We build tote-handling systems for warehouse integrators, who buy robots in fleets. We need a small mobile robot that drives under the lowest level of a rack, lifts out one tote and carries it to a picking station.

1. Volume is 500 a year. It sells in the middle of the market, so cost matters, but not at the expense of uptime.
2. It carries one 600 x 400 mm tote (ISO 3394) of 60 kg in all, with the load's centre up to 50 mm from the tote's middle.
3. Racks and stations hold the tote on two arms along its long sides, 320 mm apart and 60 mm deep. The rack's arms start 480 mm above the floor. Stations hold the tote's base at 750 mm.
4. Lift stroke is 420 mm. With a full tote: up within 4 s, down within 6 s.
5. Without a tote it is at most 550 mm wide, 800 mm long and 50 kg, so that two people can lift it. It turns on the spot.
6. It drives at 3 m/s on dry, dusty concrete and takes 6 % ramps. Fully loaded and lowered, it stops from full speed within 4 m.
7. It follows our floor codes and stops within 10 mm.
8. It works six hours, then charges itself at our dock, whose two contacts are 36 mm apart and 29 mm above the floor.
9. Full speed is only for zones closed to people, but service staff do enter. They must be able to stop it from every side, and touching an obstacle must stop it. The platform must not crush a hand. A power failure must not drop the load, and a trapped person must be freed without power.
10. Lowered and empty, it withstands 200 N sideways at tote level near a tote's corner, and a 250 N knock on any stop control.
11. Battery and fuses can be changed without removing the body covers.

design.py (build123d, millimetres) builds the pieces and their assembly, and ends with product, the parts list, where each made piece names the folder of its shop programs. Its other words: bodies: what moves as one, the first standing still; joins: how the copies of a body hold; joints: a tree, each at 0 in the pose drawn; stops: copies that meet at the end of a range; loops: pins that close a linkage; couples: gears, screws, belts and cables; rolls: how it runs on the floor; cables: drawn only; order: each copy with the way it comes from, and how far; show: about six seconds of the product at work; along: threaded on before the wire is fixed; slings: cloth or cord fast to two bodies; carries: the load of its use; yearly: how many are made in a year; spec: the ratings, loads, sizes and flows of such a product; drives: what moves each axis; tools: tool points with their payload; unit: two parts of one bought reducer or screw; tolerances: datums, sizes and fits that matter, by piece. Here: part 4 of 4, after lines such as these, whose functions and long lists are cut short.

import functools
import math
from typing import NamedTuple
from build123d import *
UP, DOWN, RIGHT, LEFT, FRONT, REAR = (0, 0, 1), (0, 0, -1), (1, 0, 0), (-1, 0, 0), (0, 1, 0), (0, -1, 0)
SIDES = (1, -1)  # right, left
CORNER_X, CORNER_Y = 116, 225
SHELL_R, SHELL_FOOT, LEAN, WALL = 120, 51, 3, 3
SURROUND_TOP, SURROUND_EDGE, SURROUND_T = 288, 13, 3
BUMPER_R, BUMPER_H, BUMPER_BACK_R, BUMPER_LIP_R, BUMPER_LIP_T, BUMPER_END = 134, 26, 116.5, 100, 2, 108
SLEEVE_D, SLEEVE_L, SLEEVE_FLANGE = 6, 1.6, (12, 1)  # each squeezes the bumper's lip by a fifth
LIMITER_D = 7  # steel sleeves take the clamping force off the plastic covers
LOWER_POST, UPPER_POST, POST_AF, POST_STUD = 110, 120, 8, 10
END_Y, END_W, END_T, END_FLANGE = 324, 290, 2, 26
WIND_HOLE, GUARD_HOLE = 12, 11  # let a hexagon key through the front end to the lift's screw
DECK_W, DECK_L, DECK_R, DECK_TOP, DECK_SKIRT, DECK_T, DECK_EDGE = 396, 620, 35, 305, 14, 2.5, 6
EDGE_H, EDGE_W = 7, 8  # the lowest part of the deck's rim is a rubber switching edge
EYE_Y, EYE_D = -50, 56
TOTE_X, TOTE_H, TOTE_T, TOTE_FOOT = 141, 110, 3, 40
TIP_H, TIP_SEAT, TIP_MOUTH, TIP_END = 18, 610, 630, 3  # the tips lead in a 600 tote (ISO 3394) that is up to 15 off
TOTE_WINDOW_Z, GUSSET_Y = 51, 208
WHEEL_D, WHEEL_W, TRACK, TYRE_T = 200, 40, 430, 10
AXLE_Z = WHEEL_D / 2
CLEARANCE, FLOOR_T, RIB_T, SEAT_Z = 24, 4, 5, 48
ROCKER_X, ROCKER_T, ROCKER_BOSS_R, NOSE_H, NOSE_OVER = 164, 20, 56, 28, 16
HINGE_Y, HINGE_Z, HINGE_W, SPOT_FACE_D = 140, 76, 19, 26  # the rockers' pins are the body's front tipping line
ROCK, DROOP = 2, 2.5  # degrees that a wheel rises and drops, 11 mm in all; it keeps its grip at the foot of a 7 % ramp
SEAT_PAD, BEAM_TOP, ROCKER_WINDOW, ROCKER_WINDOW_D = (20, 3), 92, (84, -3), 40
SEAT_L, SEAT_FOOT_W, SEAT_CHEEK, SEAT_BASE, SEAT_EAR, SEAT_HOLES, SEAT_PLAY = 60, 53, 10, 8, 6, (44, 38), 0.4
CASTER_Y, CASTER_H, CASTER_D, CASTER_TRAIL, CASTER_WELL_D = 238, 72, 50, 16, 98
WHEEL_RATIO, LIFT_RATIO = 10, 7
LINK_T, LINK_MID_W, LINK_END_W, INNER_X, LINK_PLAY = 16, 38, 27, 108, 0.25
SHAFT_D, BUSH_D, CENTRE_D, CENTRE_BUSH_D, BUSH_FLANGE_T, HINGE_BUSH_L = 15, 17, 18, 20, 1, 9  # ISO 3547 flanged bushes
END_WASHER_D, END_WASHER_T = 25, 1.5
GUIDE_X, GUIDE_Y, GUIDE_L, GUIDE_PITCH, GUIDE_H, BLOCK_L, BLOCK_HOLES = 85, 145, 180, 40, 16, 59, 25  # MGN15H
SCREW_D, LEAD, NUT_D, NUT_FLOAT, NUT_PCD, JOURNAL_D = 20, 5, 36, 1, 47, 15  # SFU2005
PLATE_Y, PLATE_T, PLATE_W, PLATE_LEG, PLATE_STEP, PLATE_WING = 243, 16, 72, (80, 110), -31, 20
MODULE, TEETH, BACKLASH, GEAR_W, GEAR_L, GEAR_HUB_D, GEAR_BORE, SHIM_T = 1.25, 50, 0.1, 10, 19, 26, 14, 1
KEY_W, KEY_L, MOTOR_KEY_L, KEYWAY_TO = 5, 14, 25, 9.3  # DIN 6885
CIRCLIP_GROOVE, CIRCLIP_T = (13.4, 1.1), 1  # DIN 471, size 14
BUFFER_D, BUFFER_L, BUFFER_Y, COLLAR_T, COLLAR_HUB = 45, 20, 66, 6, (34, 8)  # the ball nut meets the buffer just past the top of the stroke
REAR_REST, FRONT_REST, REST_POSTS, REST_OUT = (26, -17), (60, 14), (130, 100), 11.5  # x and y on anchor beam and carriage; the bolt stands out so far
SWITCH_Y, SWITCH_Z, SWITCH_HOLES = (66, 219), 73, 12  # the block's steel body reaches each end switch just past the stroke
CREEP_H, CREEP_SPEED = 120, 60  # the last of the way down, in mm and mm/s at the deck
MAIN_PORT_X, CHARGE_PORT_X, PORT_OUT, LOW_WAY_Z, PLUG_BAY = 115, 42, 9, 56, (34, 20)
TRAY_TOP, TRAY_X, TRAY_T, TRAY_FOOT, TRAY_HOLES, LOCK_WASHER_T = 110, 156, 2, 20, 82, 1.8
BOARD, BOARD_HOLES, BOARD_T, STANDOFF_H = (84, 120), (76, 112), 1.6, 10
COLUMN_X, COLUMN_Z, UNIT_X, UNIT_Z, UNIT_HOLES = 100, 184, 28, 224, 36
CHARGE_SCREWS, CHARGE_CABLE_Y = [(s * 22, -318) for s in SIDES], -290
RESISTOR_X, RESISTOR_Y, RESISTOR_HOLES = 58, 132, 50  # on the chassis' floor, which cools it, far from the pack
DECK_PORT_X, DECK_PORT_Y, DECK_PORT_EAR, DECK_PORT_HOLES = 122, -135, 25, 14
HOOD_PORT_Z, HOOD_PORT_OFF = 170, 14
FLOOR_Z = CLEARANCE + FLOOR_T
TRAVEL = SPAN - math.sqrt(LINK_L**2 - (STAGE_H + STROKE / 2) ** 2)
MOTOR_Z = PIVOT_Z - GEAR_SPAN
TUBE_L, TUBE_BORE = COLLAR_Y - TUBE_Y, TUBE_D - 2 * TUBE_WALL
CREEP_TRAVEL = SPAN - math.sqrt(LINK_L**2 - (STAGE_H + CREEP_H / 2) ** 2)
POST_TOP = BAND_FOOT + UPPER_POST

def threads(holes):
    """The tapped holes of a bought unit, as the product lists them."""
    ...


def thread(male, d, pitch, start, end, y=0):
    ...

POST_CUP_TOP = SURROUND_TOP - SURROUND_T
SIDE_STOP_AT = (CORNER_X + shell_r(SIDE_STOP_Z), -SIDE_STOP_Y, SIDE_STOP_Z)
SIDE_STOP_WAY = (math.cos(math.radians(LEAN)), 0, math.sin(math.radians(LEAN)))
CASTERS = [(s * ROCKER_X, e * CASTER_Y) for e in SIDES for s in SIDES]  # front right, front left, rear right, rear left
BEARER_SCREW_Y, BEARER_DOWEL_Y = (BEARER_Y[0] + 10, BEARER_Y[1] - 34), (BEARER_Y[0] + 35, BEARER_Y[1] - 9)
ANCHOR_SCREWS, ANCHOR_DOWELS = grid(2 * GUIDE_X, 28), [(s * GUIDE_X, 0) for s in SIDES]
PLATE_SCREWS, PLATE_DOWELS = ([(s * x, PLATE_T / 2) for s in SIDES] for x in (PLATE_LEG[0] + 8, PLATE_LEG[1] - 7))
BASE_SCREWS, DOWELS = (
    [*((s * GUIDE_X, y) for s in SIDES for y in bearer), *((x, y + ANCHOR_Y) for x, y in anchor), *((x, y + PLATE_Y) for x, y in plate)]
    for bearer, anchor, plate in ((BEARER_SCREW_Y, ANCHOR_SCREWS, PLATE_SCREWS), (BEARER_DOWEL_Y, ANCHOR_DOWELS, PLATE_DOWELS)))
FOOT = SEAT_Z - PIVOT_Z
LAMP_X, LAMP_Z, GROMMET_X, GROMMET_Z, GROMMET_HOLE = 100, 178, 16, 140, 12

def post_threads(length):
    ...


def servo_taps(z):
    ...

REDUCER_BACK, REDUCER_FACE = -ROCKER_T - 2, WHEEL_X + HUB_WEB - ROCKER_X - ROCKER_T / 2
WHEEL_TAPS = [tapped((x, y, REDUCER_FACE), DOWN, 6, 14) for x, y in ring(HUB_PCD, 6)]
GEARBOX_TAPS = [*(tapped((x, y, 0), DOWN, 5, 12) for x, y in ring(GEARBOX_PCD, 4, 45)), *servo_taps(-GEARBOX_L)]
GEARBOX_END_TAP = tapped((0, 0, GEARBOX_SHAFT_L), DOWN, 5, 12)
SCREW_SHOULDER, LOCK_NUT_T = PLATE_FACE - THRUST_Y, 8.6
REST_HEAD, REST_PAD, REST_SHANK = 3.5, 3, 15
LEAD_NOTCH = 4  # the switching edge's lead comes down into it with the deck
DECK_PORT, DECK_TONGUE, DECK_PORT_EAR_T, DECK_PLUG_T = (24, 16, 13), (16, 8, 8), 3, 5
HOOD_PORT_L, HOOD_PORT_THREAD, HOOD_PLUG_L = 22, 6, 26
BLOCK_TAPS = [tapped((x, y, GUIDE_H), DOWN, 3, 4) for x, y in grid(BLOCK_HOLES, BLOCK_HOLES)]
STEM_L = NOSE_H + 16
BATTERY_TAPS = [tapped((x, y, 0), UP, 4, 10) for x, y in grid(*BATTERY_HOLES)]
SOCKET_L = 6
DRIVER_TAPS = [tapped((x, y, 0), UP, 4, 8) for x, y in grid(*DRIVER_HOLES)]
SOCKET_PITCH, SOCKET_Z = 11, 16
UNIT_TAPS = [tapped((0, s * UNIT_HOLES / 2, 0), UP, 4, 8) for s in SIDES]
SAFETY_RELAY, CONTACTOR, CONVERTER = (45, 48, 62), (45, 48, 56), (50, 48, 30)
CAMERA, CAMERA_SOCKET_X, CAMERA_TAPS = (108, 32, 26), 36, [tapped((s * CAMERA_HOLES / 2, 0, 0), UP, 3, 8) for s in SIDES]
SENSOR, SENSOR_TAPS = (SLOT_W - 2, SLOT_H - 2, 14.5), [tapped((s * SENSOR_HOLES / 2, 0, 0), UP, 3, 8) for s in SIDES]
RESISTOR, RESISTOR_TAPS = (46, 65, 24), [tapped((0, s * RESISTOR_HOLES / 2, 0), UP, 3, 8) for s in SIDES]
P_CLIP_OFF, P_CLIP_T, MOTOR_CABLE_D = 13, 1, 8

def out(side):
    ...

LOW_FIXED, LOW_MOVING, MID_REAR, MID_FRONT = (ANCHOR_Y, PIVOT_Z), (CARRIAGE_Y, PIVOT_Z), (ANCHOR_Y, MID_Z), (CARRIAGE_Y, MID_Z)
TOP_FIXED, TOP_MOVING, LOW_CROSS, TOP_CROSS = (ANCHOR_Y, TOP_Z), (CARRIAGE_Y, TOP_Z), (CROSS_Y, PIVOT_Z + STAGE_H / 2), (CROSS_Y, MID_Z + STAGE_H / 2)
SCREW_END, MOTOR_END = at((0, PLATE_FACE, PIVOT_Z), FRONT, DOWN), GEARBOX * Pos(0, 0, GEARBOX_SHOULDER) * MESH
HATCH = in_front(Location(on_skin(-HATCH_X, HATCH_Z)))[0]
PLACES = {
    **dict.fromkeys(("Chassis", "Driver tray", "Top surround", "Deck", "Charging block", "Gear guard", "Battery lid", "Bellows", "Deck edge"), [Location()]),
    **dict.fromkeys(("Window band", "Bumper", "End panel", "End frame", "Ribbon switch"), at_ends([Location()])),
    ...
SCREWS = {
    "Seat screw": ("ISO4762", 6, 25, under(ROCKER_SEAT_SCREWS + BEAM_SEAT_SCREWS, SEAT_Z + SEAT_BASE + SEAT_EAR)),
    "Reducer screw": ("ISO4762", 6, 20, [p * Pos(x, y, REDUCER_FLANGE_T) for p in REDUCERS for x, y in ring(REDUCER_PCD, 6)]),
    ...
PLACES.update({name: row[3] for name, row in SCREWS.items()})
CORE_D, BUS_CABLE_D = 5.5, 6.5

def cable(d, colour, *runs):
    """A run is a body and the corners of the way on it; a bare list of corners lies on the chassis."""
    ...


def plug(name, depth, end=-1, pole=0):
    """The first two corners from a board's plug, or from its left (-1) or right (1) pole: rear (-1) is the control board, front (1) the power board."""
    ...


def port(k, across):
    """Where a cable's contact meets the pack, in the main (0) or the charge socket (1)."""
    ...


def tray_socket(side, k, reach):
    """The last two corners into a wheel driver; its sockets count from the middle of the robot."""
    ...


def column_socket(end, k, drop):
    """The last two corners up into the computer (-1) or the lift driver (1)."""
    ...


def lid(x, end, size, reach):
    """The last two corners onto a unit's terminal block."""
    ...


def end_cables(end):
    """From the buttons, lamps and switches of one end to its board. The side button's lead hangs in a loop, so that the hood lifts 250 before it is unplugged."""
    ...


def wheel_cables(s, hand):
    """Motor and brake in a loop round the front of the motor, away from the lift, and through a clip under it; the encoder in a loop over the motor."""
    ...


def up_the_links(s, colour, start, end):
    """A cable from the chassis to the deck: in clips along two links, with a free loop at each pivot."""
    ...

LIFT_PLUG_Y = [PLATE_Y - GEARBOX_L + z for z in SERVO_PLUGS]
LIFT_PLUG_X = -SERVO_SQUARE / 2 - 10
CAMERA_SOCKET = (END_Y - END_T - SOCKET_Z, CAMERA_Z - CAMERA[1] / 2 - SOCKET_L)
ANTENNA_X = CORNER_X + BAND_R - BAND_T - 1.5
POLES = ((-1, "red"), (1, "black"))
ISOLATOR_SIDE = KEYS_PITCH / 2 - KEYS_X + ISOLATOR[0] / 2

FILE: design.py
# Supply rails
#   Pack 51.8 V, 25 A (60 A peak): battery -> blind-mate socket -> isolator in the front end -> power board, main fuse 30 A -> contactor -> drive bus, all in single cores of 6 mm2.
#   Drive bus 51.8 V: precharged through 820 ohm and a relay that drops with the safety relay; a 15 A fuse and a 2 x 1.5 mm2 cable to each servo driver (12 A, 36 A peak).
#     The four blade fuses stand on the back of the power board, behind the fuse cover.
#   24 V, 5 A: the converter, fused ahead of the contactor -> power board -> trunk -> control board -> computer, safety relay, drivers' logic, sensors, lamps, horn.
#   5 V 0.5 A and 3.3 V 0.3 A: regulators on the control board. The depth cameras take 5 V from the computer's USB.
#   On and off: the power key at the rear wakes the pack's BMS, or after a long press shuts its output (violet, beside its CAN pair).
#   Charge 58.8 V, 30 A: charging block -> two cores of 6 mm2 -> blind-mate socket -> battery, whose fused switch keeps the contacts dead until the robot has docked.
# Motors: each has its own driver, an orange cable (4 x 1 mm2 for phases and earth, 2 x 0.34 mm2 for the brake) and a green one (encoder). The drivers hang on one
#   violet cable of 14 cores (CAN, 24 V, the safety relay's seven outputs, the brake release and both end switches).
#   The right one switches the braking resistor (1.1 kW) for the whole bus. The resistor's cut-out (grey) lies in the feed of the contactor's coil and the precharge relay.
# Stop circuit: four stop buttons and two ribbon switches lie in series in two channels (yellow) on the safety relay.
#   Its instant outputs start the quick stop of all three drives (SS1), and close the lift's brake while its motor still holds the load.
#   Its delayed outputs then take away all torque, the 24 V of the wheels' brakes, the precharge relay and the contactor's coil.
#   The wheels stop at 1.3 m/s2; with the deck raised the robot drives at 1 m/s at most, and stops at 0.8 m/s2.
#   The second key at the rear puts 24 V on the relay's reset, through the contactor's mirror contact; the one at the front opens the wheels' brakes while it is held.
#   Cameras and range sensors stop the robot for obstacles but are not safety-rated: full speed is for zones that are closed to people.
# Edge circuit: the deck's switching edge (yellow) has its own input on the safety relay, whose two outputs go to the lift driver's safe direction input.
#   Pressed, it forbids only lowering: the motor keeps its torque, stops the deck within 3 mm from its creep, and raises it by 100.
#   Without power the deck is wound up with a hexagon key, through the plug in the front end.
# The end switches (grey) go to the lift driver's limit inputs and to the control board. That driver's current limit falls with the lift's gearing, from 14 kN to 3 kN at the top.
#   Range sensors and tote sensor (grey) are inputs of the control board; what lies at the front comes through the power board and the trunk.
#   Cameras, code reader and antennas (blue, black) go to the computer. There is no fan.
CABLES = [
    # battery, isolator, charging block, contactor, converter
    cable(CORE_D, "red", [port(0, -3.6), (MAIN_PORT_X - 3.6, 140, 54), (123.4, 196, 92), (124, 256, 92), (124, 295, 63), (ISOLATOR_SIDE, 295, 63)]),
    cable(CORE_D, "red", [(ISOLATOR_SIDE, 308.5, 63), (146, 308.5, 63), (146, 274, 110), (146, 274, 175), (120.4, 274, 198), *plug("battery", 274, 1, -1)[::-1]]),
    cable(CORE_D, "black", [port(0, 3.6), (MAIN_PORT_X + 3.6, 140, 54), (130.6, 196, 92), (130.6, 262, 92), *plug("battery", 262, 1, 1)[::-1]]),
    cable(3, "violet", [port(0, 10), (MAIN_PORT_X + 10, 138, 54), (137, 192, 92), (137, 280, 92), *plug("battery data", 280, 1)[::-1]]),
    *(cable(CORE_D, colour, [*((1.5 * k, CHARGE_CABLE_Y - 2.7 * k, z) for z in (CLEARANCE, 52)), (CHARGE_PORT_X + 3.6 * k, -266 - 2 * k, 52), (CHARGE_PORT_X + 3.6 * k, -215, 52), port(1, 3.6 * k)])
      for k, colour in POLES),
    *(cable(CORE_D, "red", plug("contactor", 236 - 3.5 * k, 1, k) + lid(UNIT_X - 4 - 4 * k, 1, CONTACTOR, 24 + 3.5 * k)) for k in SIDES),
    cable(3.5, "grey", plug("coil", 247, 1) + lid(UNIT_X + 9, 1, CONTACTOR, 13)),
    cable(5, "red", plug("converter", 252, 1) + lid(-UNIT_X, 1, CONVERTER, 34)),
    # drive bus, braking resistor and its cut-out
    cable(6, "red", [*plug("right drive", 284, 1), (126, 284, 126), (114, 284, 82), (116, 196, 82), (104, 140, 54), (102, 22, 54), (79, -12, 54), (79, -40, 54), *tray_socket(1, 5, 28)]),
    cable(6, "red", [*plug("left drive", 272, 1), (50, 272, 177), (-119, 272, 177), (-119, 272, 82), (-119, 196, 82), (-112, 140, 54), (-112, -40, 54), *tray_socket(-1, 5, 28)]),
    cable(6, "red", [*plug("lift drive", 283, 1), (48, 282, 170), (-50, 268, 170), (-50, 268, 104), *column_socket(1, 0, 26)]),
    cable(4, "red", [(RESISTOR_X, RESISTOR_Y - RESISTOR[1] / 2 - SOCKET_L, FLOOR_Z + SOCKET_Z), (RESISTOR_X, 76, FLOOR_Z + SOCKET_Z), (67, 52, 53), (67, -41, 53), *tray_socket(1, 3, 27)]),
    cable(3, "grey", [(RESISTOR_X, RESISTOR_Y + RESISTOR[1] / 2, 38), (RESISTOR_X, 210, 38), (55, 240, 58), (55, 282, 58), *plug("cut-out", 282, 1)[::-1]]),
    # motors
    *(c for s, hand in zip(SIDES, ("right", "left")) for c in wheel_cables(s, hand)),
    cable(MOTOR_CABLE_D, "orange", [(LIFT_PLUG_X, LIFT_PLUG_Y[0], MOTOR_Z), (-69.5, LIFT_PLUG_Y[0], MOTOR_Z), (-68, 140, MOTOR_Z), (-61, 205, 86), (-61, 262, 88), *column_socket(1, 2, 21)]),
    cable(4, "green", [(LIFT_PLUG_X, LIFT_PLUG_Y[1], MOTOR_Z), (-58, LIFT_PLUG_Y[1], MOTOR_Z), (-60, 96, 84), (-71, 140, 87), (-71, 263, 87), *column_socket(1, 3, 20)]),
    # trunk between the boards, and the drivers' bus
    cable(8, "black", [*plug("trunk", 264), (-151, -225, 115), (-151, -110, 115), (-134, -72, 117), (-132, -38, 117), (-131, -38, 54), (-131, 140, 54), (-136, 196, 92), (-136, 262, 92), (-136, 262, 186),
                       (40, 262, 186), *plug("trunk", 262, 1)[::-1]]),
    cable(BUS_CABLE_D, "violet", [*plug("drives", 250), (-90, -225, 152), (-76, -130, 154), (-72, -44, 164), *tray_socket(-1, 1, 24)]),
    cable(BUS_CABLE_D, "violet", [*tray_socket(-1, 0, 24)[::-1], (-32.5, -44, 174), (32.5, -44, 174), *tray_socket(1, 0, 24)]),
    cable(BUS_CABLE_D, "violet", [*tray_socket(1, 1, 28)[::-1], (43.5, -40, 53), (-101, -44, 53), (-101, 140, 54), (-110, 196, 74), (-124, 250, 74), *column_socket(1, 5, 34)]),
    # control board to computer, safety relay and horn
    cable(4, "violet", [*plug("computer", 282), (30, -282, 108), *column_socket(-1, 0, 18)]),
    cable(7, "yellow", plug("relay", 228) + lid(-UNIT_X, -1, SAFETY_RELAY, 26)),
    cable(3, "grey", [*plug("horn", 301), (0, -304, 193), (12, -306, 206.1)]),
    *end_cables(-1), *end_cables(1),
    # end switches
    cable(3, "grey", [(71, SWITCH_Y[0] + 5, 68), (71, 90, 68), (60, 140, 68), (60, 276, 68), *plug("high switch", 276, 1)[::-1]]),
    cable(3, "grey", [(71, SWITCH_Y[1] + 5, 68), (71, 270, 68), *plug("low switch", 270, 1)[::-1]]),
    # cameras, code reader and antennas
    cable(4, "blue", [(CAMERA_SOCKET_X, -CAMERA_SOCKET[0], CAMERA_SOCKET[1]), (CAMERA_SOCKET_X, -CAMERA_SOCKET[0], 102), *column_socket(-1, 1, 24)]),
    cable(4, "blue", [(-CAMERA_SOCKET_X, *CAMERA_SOCKET), (-CAMERA_SOCKET_X, CAMERA_SOCKET[0], 90), (47, 302, 76), (47, 196, 61), (131, 176, 54), (131, 45, 54), (148.5, 5, 54), (148.5, -42, 54),
                      (148.5, -42, 114), (153, -90, 114), (153, -200, 116), (147, -230, 122), (147, -277, 120), *column_socket(-1, 4, 22)]),
    cable(4, "blue", [(-10, -25, 88), (-10, -46.5, 88), (136, -46.5, 88), (136, -46.5, 117), (148, -130, 114), (148, -270, 114), *column_socket(-1, 3, 22)]),
    cable(2, "black", [(ANTENNA_X, -190, 180), (205, -190, 180), (160, -270, 120), *column_socket(-1, 5, 10)]),
    cable(2, "black", [(-ANTENNA_X, -190, 180), (-205, -190, 180), (-160, -236, 170), (0, -236, 170), (52, -258, 170), (90, -280, 112), *column_socket(-1, 2, 14)]),
    # to the deck: the switching edge on the right, the tote sensor on the left
    up_the_links(1, "yellow", [*plug("deck edge", 254), (-60, -246, 160), (140, -246, 160)],
                 [(45, -163, 284), (30, -163, 284), (30, DECK_PORT_Y, 287), (DECK_PORT_X - DECK_PORT[0] / 2, DECK_PORT_Y, 287)]),
    cable(3, "yellow", ("deck", *((x, DECK_PORT_Y, DECK_TOP - DECK_T - LEAD_NOTCH / 2) for x in (DECK_PORT_X + DECK_PORT[0] / 2, DECK_W / 2 - EDGE_W)))),
    up_the_links(-1, "grey", plug("tote", 272), [(-20, -160, 283), (0, -160, 283), (0, EYE_Y - 23, 283)]),
]


# ================================================================ The product


def every(*names):
    return [f"{name}-{k + 1}" for name in names for k in range(len(PLACES[name]))]


def share(k, of, *names):
    """The k-th of so many equal shares of each piece's copies."""
    return [copy for name in names for n in [len(PLACES[name]) // of] for copy in every(name)[k * n:(k + 1) * n]]


def put(copies, way=UP, travel=320):
    return {"put": [copies] if isinstance(copies, str) else copies, "from": list(way), "travel": travel}


def put_by(copies, *path):
    return {"put": [copies] if isinstance(copies, str) else copies, "path": [list(move) for move in path]}


def screw_in(copies):
    """Screws of one job that stand the same way."""
    name, _, number = copies[0].rpartition("-")
    way = Plane(PLACES[name][int(number) - 1]).z_dir
    return put(copies, [round(v, 3) + 0 for v in way], SCREWS[name][2] + 2)


def group(name, *steps):
    return {"group": name, "steps": [{"put": steps[0] if isinstance(steps[0], list) else [steps[0]]}, *steps[1:]]}


def made(material, finish, **more):
    return {"material": material, "finish": finish, **more}


def bought(name, finish, grams, holes=(), **more):
    return {"bought": name, "finish": finish, "grams": grams, **({"threads": threads(holes)} if holes else {}), **more}


BLACK, SILVER, AMBER, ALUMINIUM, STEEL = "#1c1c1e paint", "#b4b6b8 paint", "#c08a4e plastic", "aluminium", "steel"
SERVO = "brushless servo motor 48 V 400 W, 60 mm flange, 1.27 N m, 3000 rpm, with 24 V brake {} N m and 17-bit multi-turn absolute encoder"
# With the rated load the wheels' brakes give 1.5 m/s2, drag included. Raised, the body would pitch at 2.3, or at 1.6 with the load 75 ahead of the tote's middle.
WHEEL_SERVO, LIFT_SERVO = SERVO.format(0.75), SERVO.format(1.5)
WHEEL_REDUCER, LIFT_REDUCER = f"planetary wheel reducer {WHEEL_RATIO}:1, 60 N m, with output bearings and lip seal", f"planetary gearbox PLE60, {LIFT_RATIO}:1, 25 N m"
BALL_SCREW_SET, GUIDE = "ball screw SFU2005, 20 x 5, ends machined, with nut and wipers", "linear profile rail MGN15H, size 15, 180 long, with block"
CASTER = "AGV twin-wheel swivel caster 50 mm, M10 stem, 80 kg, polyurethane on aluminium with ball bearings, for 3 m/s"
THRUST = "angular contact ball bearing 7202 B 2RS, 15 x 35 x 11"
BUSH = "flanged lined plain bush {} x {} x {}, steel-backed PTFE"

MADE = {
    "Chassis": made("aluminium 6061-T6", "#4a4c50 paint"),
    "Hinge seat": made("aluminium 6061-T6", ALUMINIUM),
    "Hinge pin": made("hardened shaft steel", STEEL),
    "Rocker": made("aluminium 6061-T6", ALUMINIUM),
    "Caster beam": made("aluminium 6061-T6", ALUMINIUM),
    "Wheel hub": made("aluminium 6061-T6", "#2a2a2c paint"),
    "Tyre": made("rubber NBR", "#c79a62 rubber"),
    "Wheel cap": made("aluminium 5052-H32", "#3a3a3c paint"),
    "Anchor beam": made("aluminium 6061-T6", ALUMINIUM),
    "Bearing retainer": made("structural steel S355", "zinc steel"),
    "Stop tube": made("aluminium 6061-T6", ALUMINIUM),
    "Stop collar": made("aluminium 6061-T6", ALUMINIUM),
    "Carriage": made("aluminium 6061-T6", ALUMINIUM),
    "Drive plate": made("aluminium 6061-T6", ALUMINIUM),
    "Battery lid": made("aluminium 5052-H32", ALUMINIUM),
    "Inner link": made("aluminium 6061-T6", "black anodised aluminium"),
    "Outer link": made("aluminium 6061-T6", "black anodised aluminium"),
    "Tie bar": made("aluminium 6061-T6", ALUMINIUM),
    "Cross shaft": made("hardened shaft steel", STEEL),
    "Link pin": made("hardened shaft steel", STEEL),
    "Top anchor": made("aluminium 6061-T6", ALUMINIUM),
    "Top carriage": made("aluminium 6061-T6", ALUMINIUM),
    "Upper frame": made("aluminium 6061-T6", ALUMINIUM),
    "Deck": made("aluminium 5052-H32", "#26262a paint"),
    "Tote rail": made("structural steel S355", BLACK),
    "Gusset": made("structural steel S355", BLACK),
    "Driver tray": made("aluminium 5052-H32", ALUMINIUM),
    "End frame": made("aluminium 5052-H32", BLACK),
    "Power board": made("FR4", "green plastic"),
    "Control board": made("FR4", "green plastic"),
    "Lower shell": made("PC-ABS", SILVER),
    "Upper shell": made("PC-ABS", SILVER),
    "Front lower shell": made("PC-ABS", SILVER),
    "Front upper shell": made("PC-ABS", SILVER),
    "Fuse cover": made("aluminium 5052-H32", SILVER),
    "Window band": made("PC", "#141416 plastic"),  # tinted: it passes infrared and the lamps' light
    "End panel": made("ABS", "#161618 plastic"),
    "Top surround": made("ABS", "#202022 plastic"),
    "Bumper": made("rubber EPDM", "black rubber"),
    "Bearer": made("aluminium 6061-T6", ALUMINIUM),
    "Gear guard": made("aluminium 5052-H32", ALUMINIUM),
    "Side stay": made("aluminium 6063-T6", ALUMINIUM),
    "Centre shaft": made("hardened shaft steel", STEEL),
    "Lift gear": made("alloy steel 42CrMo4", "blackened steel"),
    "Motor gear": made("alloy steel 42CrMo4", "blackened steel"),
}

BOUGHT = {
    **{name: {"bought": f"{standard} M{d}x{length}"} for name, (standard, d, length, _) in SCREWS.items()},
    **{name: {"bought": "{} M{}x{}".format(*SCREWS[name]), "finish": "zinc steel"} for name in ("Deck screw, thread lock", "Tote rail screw, thread lock")},
    "Hinge clip": {"bought": "DIN6799 12"},
    "Caster washer": {"bought": "ISO7089 M10"},
    "Caster nut": {"bought": "ISO7040 M10"},
    "Cover insert": {"bought": "INSERT M3x3"},
    "Rest nut": {"bought": "ISO4035 M5"},
    "Dowel": {"bought": "ISO2338 5x16"},
    "Standoff": {"bought": f"STANDOFF M3x{STANDOFF_H}"},
    "Foot nut": {"bought": "CLINCH M5"},
    "Top nut": {"bought": "CLINCH M4"},
    **dict.fromkeys(("Floating bearing inner", "Floating bearing outer"), {"bought": "BEARING 6002"}),
    "Thrust bearing inner": bought(THRUST, STEEL, 14),
    "Thrust bearing outer": bought(THRUST, STEEL, 32),
    "Hinge bush": bought(BUSH.format(SHAFT_D, BUSH_D, HINGE_BUSH_L), "bronze", 5),
    **dict.fromkeys(("Inner bush", "Outer bush"), bought(BUSH.format(SHAFT_D, BUSH_D, LINK_T + BUSH_FLANGE_T), "bronze", 8)),
    "Centre bush": bought(BUSH.format(CENTRE_D, CENTRE_BUSH_D, LINK_T + BUSH_FLANGE_T), "bronze", 9),
    "Diamond pin": bought("diamond locating pin 5 x 16, hardened", STEEL, 2),
    "Shaft washer": bought(f"shaft end washer 6.4 x {END_WASHER_D} x {END_WASHER_T}", "zinc steel", 5),
    "Tray lock washer": bought(f"wedge lock washer pair M5, 5.4 x 10.8 x {LOCK_WASHER_T}", "zinc steel", 1),
    "Gear washer": bought(f"shaft end washer 5.3 x 20 x {END_WASHER_T}", "zinc steel", 3),
    "Gear shim": bought(f"shim ring DIN 988 {GEAR_BORE} x 20 x {SHIM_T}", STEEL, 1),
    "Key": bought(f"parallel key DIN 6885 B {KEY_W} x {KEY_W} x {KEY_L}", STEEL, 3),
    "Motor key": bought(f"parallel key DIN 6885 B {KEY_W} x {KEY_W} x {MOTOR_KEY_L}", STEEL, 5),
    "Gear circlip": bought(f"circlip DIN 471 {GEAR_BORE} x {CIRCLIP_T}", "blackened steel", 0.6, flexible=True),
    "Stop buffer": bought(f"urethane buffer ring {BUFFER_D} x {TUBE_BORE} x {BUFFER_L}, 90 Shore A, self-adhesive", "#b03020 rubber", 27, material="polyurethane rubber"),
    "Seat pad": bought(f"urethane pad {SEAT_L} x {SEAT_PAD[0]} x {SEAT_PAD[1]}, 90 Shore A, self-adhesive", "black rubber", 4, material="polyurethane rubber"),
    "Lock nut": bought("self-locking bearing nut GUK M15 x 1, with nylon ring", STEEL, 14, threads=[thread(False, JOURNAL_D, 1, 0, LOCK_NUT_T)]),
    "Caster stem": bought(CASTER, "zinc steel", 100, threads=[thread(True, 10, 1.5, CASTER_H + 10, CASTER_H + STEM_L)]),
    "Caster fork": bought(CASTER, "zinc steel", 170),
    "Caster wheel": bought(CASTER, "#3c3c3e plastic", 110),
    "Wheel motor": bought(WHEEL_SERVO, "#202022 paint", 1120),
    "Wheel motor rotor": bought(WHEEL_SERVO, STEEL, 380),
    "Lift motor": bought(LIFT_SERVO, "#202022 paint", 1120),
    "Lift motor rotor": bought(LIFT_SERVO, STEEL, 380),
    "Wheel reducer": bought(WHEEL_REDUCER, ALUMINIUM, 800, servo_taps(REDUCER_BACK)),
    "Wheel reducer output": bought(WHEEL_REDUCER, STEEL, 680, WHEEL_TAPS),
    "Wheel reducer input": bought(WHEEL_REDUCER, STEEL, 120),
    "Lift reducer": bought(LIFT_REDUCER, "#2c2c2e paint", 520, GEARBOX_TAPS),
    "Lift reducer output": bought(LIFT_REDUCER, STEEL, 300, [GEARBOX_END_TAP]),
    "Lift reducer input": bought(LIFT_REDUCER, STEEL, 120),
    "Ball screw": bought(BALL_SCREW_SET, STEEL, 1100, threads=[thread(True, JOURNAL_D, 1, -LOCK_NUT_T - 3, 1)]),
    "Ball nut": bought(BALL_SCREW_SET, STEEL, 300),
    "Guide rail": bought(GUIDE, STEEL, 190),
    "Guide block": bought(GUIDE, STEEL, 92, BLOCK_TAPS),
    "Rest bolt": bought(f"stopper bolt M5 x {REST_SHANK} with urethane pad", "zinc steel", 4, threads=[thread(True, 5, 0.8, -REST_PAD - REST_HEAD, -REST_PAD - REST_HEAD - REST_SHANK)]),
    "Bumper sleeve": bought(f"flanged spacer sleeve 4.3 x {SLEEVE_D} x {SLEEVE_L}", "zinc steel", 1),
    "Shell sleeve": bought(f"flanged spacer sleeve 4.3 x {SLEEVE_D} x {WALL}", "zinc steel", 1),
    "Surround sleeve": bought(f"flanged spacer sleeve 5.6 x {LIMITER_D} x {SURROUND_T}", "zinc steel", 1),
    **{name: bought(f"split compression limiter 5.6 x {LIMITER_D} x {length}, spring steel", "zinc steel", 0.4) for name, length in (("Tab sleeve", WALL), ("Cup sleeve", POST_CUP_TOP - POST_TOP))},
    "Bellows": bought("lift table bellows 350 x 568, 480 extended, coated polyester fabric, with self-adhesive hook-and-loop cuffs", "black cloth", 300, material="polyester fabric"),
    "Deck edge": bought(f"miniature safety switching edge {EDGE_W} wide, self-adhesive, four-wire, switches in 1.5 mm, 5 mm overtravel", "black rubber", 120, material="rubber"),
    "Deck socket": bought("floating blind-mate socket, four poles, 30 V 2 A", "black plastic", 6),
    "Deck plug": bought("blind-mate plug, four poles, 30 V 2 A, self-adhesive", "black plastic", 3),
    "Hood socket": bought("M8 circular connector, four poles, 30 V 3 A, in a clip for a hex spacer", "black plastic", 7, threads=[thread(True, 8, 1, HOOD_PORT_L, HOOD_PORT_L + HOOD_PORT_THREAD + 1, HOOD_PORT_OFF)]),
    "Hood plug": bought("M8 circular cable plug, four poles, 30 V 3 A", "black plastic", 5, threads=[thread(False, 8, 1, 0, HOOD_PORT_THREAD)]),
    "Wind plug": bought(f"rubber blanking plug {WIND_HOLE} x {WALL}", "black rubber", 1, material="rubber"),
    "P-clip": bought(f"P-clip {MOTOR_CABLE_D} mm for M4, steel with a plastic coat", "black plastic", 3),
    "Grommet": bought(f"rubber grommet 8 x {GROMMET_HOLE} x {END_T}", "black rubber", 1, material="rubber"),
    "Harness clamp": bought("flat harness clamp 42 x 15, nylon, self-adhesive", "black plastic", 2),
    **{name: bought(f"hex spacer M5 x {length}, male-female, aluminium", ALUMINIUM, round(0.15 * length), threads=post_threads(length))
       for name, length in (("Lower post", LOWER_POST), ("Upper post", UPPER_POST), ("Rear rest post", REST_POSTS[0]), ("Front rest post", REST_POSTS[1]))},
    "Battery": bought("lithium-ion battery pack 51.8 V 15 Ah, 60 A peak, with BMS protection, thermistors, key input, charge switch and two fused blind-mate ports", "#27508c paint", 4400, BATTERY_TAPS),
    "Battery socket": bought("floating blind-mate battery connector, two poles 60 A and three signal pins", "black plastic", 35),
    "Servo driver": bought("servo driver 48 V 12 A, 36 A peak, CAN, with safe torque off, quick stop, safe direction and limit inputs, brake output with release input, and braking chopper", "#2c2c2e paint", 260, DRIVER_TAPS),
    "Braking resistor": bought("braking resistor 3.3 ohm 100 W, 1 kW for 5 s, aluminium-housed, with thermal cut-out 120 C", "brass", 120, RESISTOR_TAPS),
    "Computer": bought("fanless navigation computer 24 V 15 W, with inertial sensor, CAN, USB, powered Ethernet and WLAN", ALUMINIUM, 420, DRIVER_TAPS),
    "Safety relay": bought("configurable safety relay 24 V 2 W: a two-channel stop circuit with monitored reset, two instant outputs and three delayed by 2.5 s, "
                           "and a four-wire edge circuit with two outputs that reset themselves", "#d8b020 plastic", 160, UNIT_TAPS),
    "Horn": bought("horn 24 V 1 W", "black plastic", 35, UNIT_TAPS),
    "Contactor": bought("DC contactor 80 V 50 A, 24 V coil, with mirror contact", "black plastic", 180, UNIT_TAPS),
    "Converter": bought("DC-DC converter 48 V to 24 V 5 A", ALUMINIUM, 130, UNIT_TAPS),

    "Depth camera": bought("3D depth camera 5 V 2.5 W, USB", "#141416 plastic", 95, CAMERA_TAPS),
    "Range sensor": bought("time-of-flight range sensor 24 V 1 W", "#141416 plastic", 25, SENSOR_TAPS),
    "Code reader": bought("floor code reader camera with ring light, 24 V 3 W, powered over Ethernet", "#2c2c2e paint", 170),
    "Tote sensor": bought("photoelectric tote sensor 24 V 1 W", "#0c0c0e plastic", 70),
    "End switch": bought("inductive limit switch 24 V, flush, 2 mm range", "#d87a20 plastic", 10),
    "Stop button": bought("emergency stop button 22 mm, mushroom head 40, two NC contacts", AMBER, 45, threads=[thread(True, 22, 1.5, 0, -14)]),
    "End stop button": bought("emergency stop button 22 mm, mushroom head 40 on a high collar, two NC contacts", AMBER, 50, threads=[thread(True, 22, 1.5, 0, -14)]),
    "Stop button nut": bought("panel nut M22 x 1.5", "black plastic", 3, threads=[thread(False, 22, 1.5, 0, 5)]),
    "Push button": bought("push button 19 mm, 24 V 2 A", "#46443f paint", 20, threads=[thread(True, 19, 1, 0, -14)]),
    "Push button nut": bought("panel nut M19 x 1", "zinc steel", 4, threads=[thread(False, 19, 1, 0, 3)]),
    "Isolator": bought("battery isolator switch 80 V 63 A, for a 19 mm hole, with covered side terminals", "#b03020 plastic", 90, threads=[thread(True, 19, 1, 0, 11)]),
    "Isolator nut": bought("panel nut M19 x 1", "zinc steel", 4, threads=[thread(False, 19, 1, 0, 3)]),
    "Lamp": bought("LED strip lamp 24 V 1 W, self-adhesive", "white plastic", 3),
    "Cable clip": bought("cable clip 3.5 mm, self-adhesive", "black plastic", 0.4),
    "Antenna": bought("WLAN patch antenna, self-adhesive", "black plastic", 2),
    "Ribbon switch": bought("ribbon contact switch 9 x 3, self-adhesive, four-wire", "#d8b020 plastic", 30, material="PVC"),
    "Charging block": bought("charging contact block 60 V 30 A, two poles", "#a9a79f plastic", 90),
    "Antistatic strap": bought("antistatic strap, conductive rubber", "black rubber", 4, material="rubber"),
}


def pairs(first, second, how):
    """Joins each copy of one list to its share of the other."""
    return [[a, second[k * len(second) // len(first)], how] for k, a in enumerate(first)]


def hinge(name, on, moves, point, axis, **more):
    return {"name": name, "type": "hinge", "on": on, "moves": moves, "at": list(point), "axis": list(axis), **more}


HANDS = ("right", "left")
CASTER_NAMES = [f"{end} {hand}" for end in ("front", "rear") for hand in HANDS]
CASTER_CARRIERS = ["right rocker", "left rocker", "caster beam", "caster beam"]
CLIPPED = ["Outer link-1", "Outer link-2", "Inner link-3", "Inner link-4"]
CASTER_FIXED = ("Caster stem", "Caster washer", "Caster nut")
SWINGS = dict(zip(CASTER_CARRIERS, ([-ROCK, DROOP], [-ROCK, DROOP], [-ROCK, ROCK])))  # they follow bumps and dips in the floor
PIVOT_NAMES = ("low fixed", "low moving", "top fixed", "top moving", "low cross", "top cross", "mid front", "mid rear")
KEEPERS = {name: share(k, 8, "Shaft washer", "Shaft screw, thread lock") for k, name in enumerate(PIVOT_NAMES)}
LOWER_SHELLS, UPPER_SHELLS = every("Lower shell", "Front lower shell"), every("Upper shell", "Front upper shell")

BODIES = {"chassis": ["Chassis-1"]}
for k, hand in enumerate(HANDS):
    BODIES[f"{hand} rocker"] = [*share(k, 2, "Rocker", "Wheel reducer", "Reducer screw", "Wheel motor"), *share(k, 3, "Hinge bush", "Motor screw"), *share(k, 4, *CASTER_FIXED)]
    BODIES[f"{hand} wheel"] = share(k, 2, "Wheel reducer output", "Wheel hub", "Tyre", "Wheel cap", "Wheel screw", "Cap screw, thread lock")
    BODIES[f"{hand} rotor"] = share(k, 2, "Wheel motor rotor", "Wheel reducer input")
BODIES["caster beam"] = ["Caster beam-1", *share(2, 3, "Hinge bush"), *share(1, 2, *CASTER_FIXED)]
for k, name in enumerate(CASTER_NAMES):
    BODIES[f"{name} caster fork"], BODIES[f"{name} caster wheel"] = share(k, 4, "Caster fork"), share(k, 4, "Caster wheel")
BODIES.update({
    "carriage": [*every("Carriage", "Ball nut", "Ball nut screw", "Front rest post"), *share(1, 2, "Rest bolt", "Rest nut"), *share(1, 4, "Link pin"), *KEEPERS["low moving"],
                 *share(0, 2, "Guide block", "Block screw")],
    "lift screw": every("Ball screw", "Thrust bearing inner", "Floating bearing inner", "Lock nut", "Gear shim", "Key", "Lift gear", "Gear circlip"),
    "lift gear": every("Lift reducer output", "Motor key", "Motor gear", "Gear washer", "Gear screw, thread lock"),
    "lift rotor": every("Lift motor rotor", "Lift reducer input"),
    **{f"{stage} outer links": [*share(k, 2, "Outer link", "Outer bush", "Centre bush", "Cross shaft"), *KEEPERS[PIVOT_NAMES[6 + k]]] for k, stage in enumerate(("lower", "upper"))},
    **{f"{stage} inner links": [*share(k, 2, "Inner link", "Inner bush", "Centre shaft", "Tie bar", "Tie screw"), *KEEPERS[PIVOT_NAMES[4 + k]]] for k, stage in enumerate(("lower", "upper"))},
    "deck": [*every("Upper frame", "Top anchor", "Top anchor screw, thread lock", "Tote sensor", "Tote sensor screw, thread lock", "Deck", "Deck edge", "Deck screw, thread lock", "Tote rail", "Gusset",
                    "Tote rail screw, thread lock", "Deck socket", "Deck socket screw, thread lock", "Deck plug"), *share(2, 4, "Link pin"), *KEEPERS["top fixed"], *share(1, 2, "Guide rail", "Rail screw")],
    "top carriage": ["Top carriage-1", *share(3, 4, "Link pin"), *KEEPERS["top moving"], *share(1, 2, "Guide block", "Block screw")],
})
BODIES["lower outer links"] += share(0, 2, "Cable clip")
BODIES["upper inner links"] += share(1, 2, "Cable clip")

JOINTS = [
    *(joint for s, hand in zip(SIDES, HANDS) for joint in (
        hinge(f"{hand} rocker", "chassis", f"{hand} rocker", (s * ROCKER_X, HINGE_Y, HINGE_Z), RIGHT, range=SWINGS[f"{hand} rocker"], holds_by="load"),
        hinge(f"{hand} wheel", f"{hand} rocker", f"{hand} wheel", (s * TRACK / 2, 0, AXLE_Z), LEFT),
        hinge(f"{hand} rotor", f"{hand} rocker", f"{hand} rotor", (s * 120, 0, AXLE_Z), LEFT))),
    hinge("caster beam", "chassis", "caster beam", (0, -CASTER_Y, HINGE_Z), FRONT, range=SWINGS["caster beam"], holds_by="load"),
    *(joint for name, carrier, (x, y) in zip(CASTER_NAMES, CASTER_CARRIERS, CASTERS) for joint in (
        hinge(f"{name} caster swivel", carrier, f"{name} caster fork", (x, y, 60), UP),
        hinge(f"{name} caster wheel", f"{name} caster fork", f"{name} caster wheel", (x, y - CASTER_TRAIL, CASTER_D / 2), LEFT))),
    # The carriage's travel raises the deck by the stroke of 420.
    {"name": "lift", "type": "slide", "on": "chassis", "moves": "carriage", "at": [0, *LOW_MOVING], "axis": list(REAR), "range": [0, round(TRAVEL, 1)]},
    hinge("lift screw", "chassis", "lift screw", (0, *LOW_FIXED), FRONT),
    hinge("lift gear", "chassis", "lift gear", (0, PLATE_Y, MOTOR_Z), FRONT),
    hinge("lift rotor", "chassis", "lift rotor", (0, GUIDE_Y, MOTOR_Z), FRONT),
    hinge("lower outer links", "chassis", "lower outer links", (0, *LOW_FIXED), RIGHT),
    hinge("lower inner links", "carriage", "lower inner links", (0, *LOW_MOVING), RIGHT),
    hinge("upper inner links", "lower outer links", "upper inner links", (0, *MID_FRONT), RIGHT),
    hinge("upper outer links", "lower inner links", "upper outer links", (0, *MID_REAR), RIGHT),
    hinge("deck pivot", "upper inner links", "deck", (0, *TOP_FIXED), RIGHT),
    {"name": "top carriage", "type": "slide", "on": "deck", "moves": "top carriage", "at": [0, *TOP_MOVING], "axis": list(REAR), "range": [0, round(TRAVEL, 1)]},
]


def drive_steps(k, s):
    return [
        group(f"{HANDS[k]} drive", f"Rocker-{k + 1}", put(f"Hinge bush-{2 * k + 1}", out(s), 12), put(f"Hinge bush-{2 * k + 2}", out(-s), 12),
              put(share(k, 2, "Wheel reducer", "Wheel reducer output", "Wheel reducer input"), out(s), 40), screw_in(share(k, 2, "Reducer screw")),
              put(share(k, 2, "Wheel motor", "Wheel motor rotor"), out(-s), 40), screw_in(share(k, 3, "Motor screw"))),
        put(f"@{HANDS[k]} drive"), put(f"Hinge pin-{k + 1}", out(s), 110),
    ]


def link_group(kind, k):
    inward, name = out(-SIDES[k % 2]), f"{kind} link-{k + 1}"
    bushes = share(k, 4, f"{kind} bush", *["Centre bush"] * (kind == "Outer"))
    clips = [put(share(CLIPPED.index(name), 4, "Cable clip"), inward if kind == "Inner" else out(SIDES[k % 2]), 8)] if name in CLIPPED else []
    return group(f"{kind.lower()} link {k + 1}", name, put(bushes, inward, 22), *clips)


def keep(side, *pivots):
    """The washers and screws on one side of some pivots."""
    washers, screws = ([KEEPERS[name][first + SIDES.index(side)] for name in pivots] for first in (0, 2))
    return [put(washers, out(side), 10), screw_in(screws)]


def inner_frame(k, bar, pivot):
    """Two inner links round a cross bar, made rigid by their centre shaft and tie bar."""
    return group(f"inner frame {k + 1}", f"@inner link {2 * k + 1}", put(f"Centre shaft-{k + 1}", LEFT, 40), put(f"Tie bar-{k + 1}", LEFT, 20), screw_in(share(2 * k, 4, "Tie screw")),
                 put(f"@{bar}", LEFT, 25), *keep(1, pivot), put(f"@inner link {2 * k + 2}", LEFT, 40), screw_in(share(2 * k + 1, 4, "Tie screw")), *keep(-1, pivot))


def outer_links(k, *pivots):
    return [step for n, s in enumerate(SIDES) for step in (put(f"@outer link {2 * k + n + 1}", out(s), 25), *keep(s, *pivots))]


def hood_half(k, *more):
    """An upper shell with its stay and stop button."""
    way = Vector(SIDES[k] * SIDE_STOP_WAY[0], *SIDE_STOP_WAY[1:])
    return group(f"upper shell {k + 1}", UPPER_SHELLS[k], put(share(k, 2, "Cup sleeve"), UP, 10), put(f"Side stay-{k + 1}", DOWN, 80),
                 put(f"Stop button-{k + 1}", way, 40), put(f"Stop button nut-{k + 3}", -way, 50), *more)


def end_frame_steps(k, outward, inward, units, *more):
    mine = lambda *names: share(k, 2, *names)
    return [
        group(f"end frame {k + 1}", f"End frame-{k + 1}", put(mine("Standoff"), outward, 15), put(mine("Foot nut"), UP, 10), put(mine("Top nut"), DOWN, 10),
              put(mine("Range sensor", "Lamp", "Grommet"), outward, 20), screw_in(mine("Sensor screw")), put(mine("Depth camera"), inward, 40), screw_in(mine("Camera screw")),
              put(units, inward, 70), screw_in(mine("Unit screw, thread lock")), screw_in(mine("Board screw")), put(mine("End panel"), outward, 20),
              put([f"End stop button-{k + 1}", *every("Push button")[2 * k:2 * k + 2]], outward, 50), put([f"Stop button nut-{k + 1}", *every("Push button nut")[2 * k:2 * k + 2]], inward, 40), *more),
        put(f"@end frame {k + 1}"), screw_in(mine("Frame screw")),
    ]


FRONT_SKIN = Plane(HATCH).z_dir
ORDER = [
    {"put": ["Chassis-1"]}, put(every("Hinge seat"), UP, 60), screw_in(every("Seat screw")), put(every("Seat pad"), UP, 40), put("Braking resistor-1", UP, 40), screw_in(every("Resistor screw, thread lock")),
    put("Code reader-1", UP, 70), put(every("P-clip"), UP, 20), screw_in(every("Reader screw")), put(every("Battery socket"), UP, 30), screw_in(every("Socket screw")),
    *drive_steps(0, 1), *drive_steps(1, -1),
    group("caster beam", "Caster beam-1", put("Hinge bush-5", REAR, 12), put("Hinge bush-6", FRONT, 12)), put("@caster beam"), put("Hinge pin-3", REAR, 130),
    put(every("Hinge clip"), UP, 40),
    *(put(share(k, 4, "Caster stem", "Caster fork", "Caster wheel"), DOWN, 130) for k in range(4)), put(every("Caster washer"), UP, 30), put(every("Caster nut"), UP, 30),
    group("drivers", "Driver tray-1", put(every("Servo driver")[:2], UP, 20), screw_in(every("Driver screw, thread lock"))),
    put("@drivers"), put(every("Tray lock washer"), UP, 10), screw_in(every("Tray screw")),
    put(every("Dowel", "Diamond pin"), UP, 15), group("right bearer", "Bearer-1", put(every("End switch"), LEFT, 20), screw_in(every("Switch screw"))), put("@right bearer"), put("Bearer-2"),
    screw_in(every("Base screw")[:4]), put(share(0, 2, "Guide rail"), UP, 30), screw_in(share(0, 2, "Rail screw")), put(share(0, 2, "Guide block"), FRONT, 80),
    put(every("Harness clamp"), UP, 90),
    group("carriage", "Carriage-1", put("Link pin-3", RIGHT, 30), put("Link pin-4", LEFT, 30)),
    group("anchor", "Anchor beam-1", put("Link pin-1", RIGHT, 30), put("Link pin-2", LEFT, 30), *(put(copy, FRONT, 20) for copy in every("Stop tube", "Stop collar", "Stop buffer"))),
    group("reducer", every("Lift reducer", "Lift reducer output", "Lift reducer input"), put("Motor key-1", Plane(MOTOR_END).x_dir, 8)),
    group("lift drive", "Drive plate-1", put("@reducer", REAR, 50), screw_in(every("Gearbox screw")),
          put(every("Lift motor", "Lift motor rotor"), REAR, 40), screw_in(share(2, 3, "Motor screw"))),
    group("top anchor", "Top anchor-1", put("Link pin-5", RIGHT, 30), put("Link pin-6", LEFT, 30)),
    group("top carriage", "Top carriage-1", put("Link pin-7", RIGHT, 30), put("Link pin-8", LEFT, 30)),
    *(link_group(kind, k) for kind in ("Inner", "Outer") for k in range(4)),
    inner_frame(0, "carriage", "low moving"), inner_frame(1, "top anchor", "top fixed"),
    # Each stage of the lift is built on the bench, and each of its pivots is closed as soon as it is made.
    group("lower stage", "@inner frame 1", put(every("Ball screw", "Ball nut"), FRONT, 470), screw_in(every("Ball nut screw")), put("@anchor", REAR, 310),
          *(put(share(k, 2, "Thrust bearing inner", "Thrust bearing outer"), REAR, 40) for k in range(2)), put("Lock nut-1", REAR, 20), put("Bearing retainer-1", REAR, 20),
          screw_in(every("Retainer screw, thread lock")),
          *outer_links(0, "low fixed", "low cross"), put(every("Floating bearing inner", "Floating bearing outer"), FRONT, 45), put_by("@lift drive", (0, 50, 0), (0, 0, -80)),
          put("Gear shim-1", FRONT, 30), put("Key-1", DOWN, 8), put("Lift gear-1", FRONT, 30), put("Gear circlip-1", FRONT, 12), put("Motor gear-1", FRONT, 35),
          put(every("Gear washer"), FRONT, 10), screw_in(every("Gear screw, thread lock")), put("Gear guard-1", FRONT, 45), screw_in(every("Guard screw, thread lock"))),
    put("@lower stage"), screw_in(every("Base screw")[4:]), screw_in(share(0, 2, "Block screw")),
    put(every("Rear rest post", "Front rest post"), UP, 20), put(every("Rest nut"), UP, 10), put(every("Rest bolt"), UP, 20),
    group("upper stage", "Upper frame-1", put([*share(1, 2, "Guide rail"), "Tote sensor-1", "Deck socket-1"], DOWN, 30), screw_in(share(1, 2, "Rail screw")),
          screw_in(every("Tote sensor screw, thread lock")), screw_in(every("Deck socket screw, thread lock")),
          put(share(1, 2, "Guide block"), FRONT, 90), put("@top carriage", DOWN, 30), screw_in(share(1, 2, "Block screw")), put("@inner frame 2", DOWN, 120),
          screw_in(every("Top anchor screw, thread lock")), *outer_links(1, "top moving", "top cross")),
    put("@upper stage"),  # it lies on the rest bolts while the two cross shafts go in
    *(step for k, name in enumerate(PIVOT_NAMES[6:]) for step in (put(f"Cross shaft-{k + 1}", RIGHT, 300), *keep(1, name), *keep(-1, name))),
    put("Charging block-1", DOWN, 30), screw_in(every("Charging block screw")), put("Antistatic strap-1", DOWN, 30), screw_in(every("Strap screw")),
    *({"put": [copy], "in_place": "wound"} for copy in every("Ribbon switch")),  # stuck along the chassis' rim
    put(every("Bumper")), put(every("Bumper sleeve"), UP, 10), screw_in(every("Bumper screw, thread lock")),
    *end_frame_steps(0, REAR, FRONT, every("Computer", "Control board", "Safety relay", "Horn")),
    *end_frame_steps(1, FRONT, REAR, ["Servo driver-3", *every("Power board", "Contactor", "Converter")], put("Isolator-1", REAR, 30), put("Isolator nut-1", FRONT, 30)),
    *(step for k, s in enumerate(SIDES) for step in (
        group(f"{HANDS[k]} wheel", f"Wheel hub-{k + 1}", put(f"Tyre-{k + 1}", out(s), 50)), put(f"@{HANDS[k]} wheel", out(s), 70), screw_in(share(k, 2, "Wheel screw")),
        put(f"Wheel cap-{k + 1}", out(s), 20), screw_in(share(k, 2, "Cap screw, thread lock")))),
    put(every("Lower post")),
    group("lower shell 1", "Lower shell-1", put(share(0, 2, "Tab sleeve"), UP, 10), put("Window band-1", UP, 30), put("Antenna-1", LEFT, 20), put("Antenna-2", RIGHT, 20)), put("@lower shell 1", REAR),
    group("lower shell 2", "Front lower shell-1", put(share(1, 2, "Tab sleeve"), UP, 10), put("Window band-2", UP, 30), put("Wind plug-1", FRONT_SKIN, 10)), put("@lower shell 2", FRONT),
    put(every("Upper post")), put(every("Hood socket"), UP, 120),
    hood_half(0), hood_half(1, put(every("Cover insert"), FRONT_SKIN, 8), put("Fuse cover-1", FRONT_SKIN, 10), screw_in(every("Cover screw"))),
    group("hood", "@upper shell 1", put("@upper shell 2", FRONT, 350)),
    put(every("Hood plug"), UP, 15), put("@hood"),  # it is plugged in while it hangs over the posts, and comes off again with its buttons in place
    put(every("Shell sleeve"), UP, 10), screw_in(every("Shell screw")), put("Top surround-1"), put(every("Surround sleeve"), UP, 15), screw_in(every("Surround screw")),
    put("Bellows-1"), group("deck", "Deck-1", put(["Deck edge-1", "Deck plug-1"], DOWN, 20)), put("@deck"), screw_in(every("Deck screw, thread lock")),
    *(step for k in range(2) for step in (group(f"tote rail {k + 1}", f"Tote rail-{k + 1}", put(share(k, 2, "Gusset"), UP, 130)), put(f"@tote rail {k + 1}"))),
    screw_in(every("Tote rail screw, thread lock")),
    group("battery", "Battery-1", put("Battery lid-1", DOWN, 20), screw_in(every("Battery screw, thread lock"))), put("@battery", DOWN, 90), screw_in(every("Lid screw, thread lock")),
]

product = {
    "name": "Tote carrier AMR, 60 kg: warehouse mobile robot with a scissor lift",
    "yearly": 500,
    "pieces": {**{name: {"folder": name.lower().replace(" ", "_"), **row} for name, row in MADE.items()}, **BOUGHT},
    "bodies": BODIES,
    "joins": [
        *pairs(every("Hinge bush"), every("Rocker", "Caster beam"), "press"),
        *pairs(every("Inner bush"), every("Inner link"), "press"),
        *pairs(every("Outer bush"), every("Outer link"), "press"),
        *pairs(every("Centre bush"), every("Outer link"), "press"),
        *pairs(every("Inner link"), every("Centre shaft"), "press"),  # ground h6 shafting, pressed in with retaining compound
        *pairs(every("Tab sleeve", "Cup sleeve"), LOWER_SHELLS + UPPER_SHELLS, "press"),
        *pairs(every("Cover insert"), every("Front upper shell"), "press"),
        *pairs(every("Link pin"), every("Anchor beam", "Carriage", "Top anchor", "Top carriage"), "press"),  # pressed in with retaining compound
        *pairs(every("Dowel", "Diamond pin"), every("Chassis"), "press"),
        *pairs(every("Thrust bearing inner", "Floating bearing inner"), every("Ball screw"), "press"),
        *(join for name in ("Standoff", "Foot nut", "Top nut") for join in pairs(every(name), every("End frame"), "press")),
        *pairs(every("Tyre"), every("Wheel hub"), "overmould"),
        *pairs(every("Gusset"), every("Tote rail"), "weld"),  # MIG fillets
        *pairs(every("Stop tube", "Stop collar", "Stop buffer"), every("Anchor beam", "Stop tube", "Stop collar"), "glue"),  # lined up on a mandrel through their common bore
        *pairs(every("Seat pad"), every("Hinge seat"), "glue"),
        *pairs(every("Hood socket"), every("Upper post")[3::4], "clamp"),
        *pairs(every("Window band"), LOWER_SHELLS, "glue"),  # double-sided acrylic tape
        *pairs(every("Cable clip"), CLIPPED, "glue"),
        *pairs(every("Harness clamp"), every("Bearer"), "glue"),
        *pairs(every("Lamp"), every("End frame"), "glue"),
        *pairs(every("Antenna"), ["Window band-1"], "glue"),
        *pairs(every("Ribbon switch"), every("Chassis"), "glue"),
        *pairs(every("Deck edge", "Deck plug"), every("Deck"), "glue"),
        *pairs([*UPPER_SHELLS, "Deck-1"], every("Bellows"), "glue"),  # self-adhesive hook-and-loop tape
    ],
    "slings": [["Bellows-1", "chassis", "deck"]],
    "joints": JOINTS,
    "stops": [
        *({"joint": name, "at": angle, "between": [arm, pad]} for name, arm, pad in zip(SWINGS, every("Rocker", "Caster beam"), every("Seat pad")) for angle in SWINGS[name]),
        {"joint": "lift", "at": 0, "between": ["Upper frame-1", "Rest bolt-1"]},  # lowered, the deck lies on its four rest bolts
    ],
    "loops": [
        {"between": ["lower outer links", "lower inner links"], "at": [0, *LOW_CROSS], "axis": list(RIGHT)},
        {"between": ["upper outer links", "upper inner links"], "at": [0, *TOP_CROSS], "axis": list(RIGHT)},
        {"between": ["upper outer links", "top carriage"], "at": [0, *TOP_MOVING], "axis": list(RIGHT)},
    ],
    "couples": [
        *({"follows": f"{hand} rotor", "drive": f"{hand} wheel", "ratio": WHEEL_RATIO, "between": share(k, 2, "Wheel reducer input", "Wheel reducer output"), "unit": True} for k, hand in enumerate(HANDS)),
        {"follows": "lift screw", "drive": "lift", "ratio": 360 / LEAD, "between": ["Ball screw-1", "Ball nut-1"], "unit": True},
        {"follows": "lift gear", "drive": "lift screw", "ratio": -1, "between": ["Motor gear-1", "Lift gear-1"]},
        {"follows": "lift rotor", "drive": "lift gear", "ratio": LIFT_RATIO, "between": ["Lift reducer input-1", "Lift reducer output-1"], "unit": True},
    ],
    "drives": [
        *({"joint": f"{hand} wheel", "by": share(k, 2, "Wheel motor", "Wheel motor rotor"), "rated": 12, "peak": 36, "speed": 1720, "brake": True} for k, hand in enumerate(HANDS)),
        {"joint": "lift", "by": every("Lift motor", "Lift motor rotor"), "rated": 9200, "peak": 14000, "speed": 35, "brake": True},  # the peak is its driver's current limit
    ],
    "tools": [{"on": "Tote rail-1", "at": [0, 0, DECK_TOP + TOTE_H], "payload_kg": 60}],
    "carries": [{"on": every("Tote rail"), "newtons": 590}],
    "rolls": {"along": list(FRONT), "wheels": [*([f"{hand} wheel", f"Tyre-{k + 1}"] for k, hand in enumerate(HANDS)), *([f"{name} caster wheel", f"Caster wheel-{k + 1}"] for k, name in enumerate(CASTER_NAMES))]},
    "tolerances": {
        "Chassis": {"general": "ISO 2768-mK", "features": [{"at": [x, y, SEAT_Z - 4], "position": 0.06} for x, y in DOWELS]},
        **{name: {"general": "ISO 2768-mK", "features": [{"at": [x, y, foot + 4], "position": 0.04} for x, y in dowels]}
           for name, dowels, foot in (("Drive plate", PLATE_DOWELS, FOOT), ("Anchor beam", ANCHOR_DOWELS, FOOT), ("Bearer", [(0, y) for y in BEARER_DOWEL_Y], SEAT_Z))},
    },
    "cables": CABLES,
    "order": ORDER,
    "show": [
        {"move": {"roll": 450}, "seconds": 1.2},
        {"move": {"lift": round(TRAVEL, 1)}, "seconds": 3.1},
        {"move": {"roll": 0}, "seconds": 1.7},
        {"move": {"lift": round(CREEP_TRAVEL, 1)}, "seconds": 2.6},
        {"move": {"lift": 0}, "seconds": CREEP_H / CREEP_SPEED},
    ],
    "spec": {"grams": 50000, "size": [2 * (CORNER_X + BUMPER_R), 2 * (CORNER_Y + BUMPER_R), DECK_TOP + TOTE_H + TIP_H], "volts": 51.8, "run_hours": 6,
             "loads": [{"on": "Tote rail-1", "newtons": 200, "way": list(LEFT), "at": [TOTE_X, GUSSET_Y, DECK_TOP + TOTE_H]},
                       {"on": "Stop button-1", "newtons": 250, "way": list(LEFT), "at": [round(SIDE_STOP_AT[0]) + 20, *SIDE_STOP_AT[1:]]}]},
}
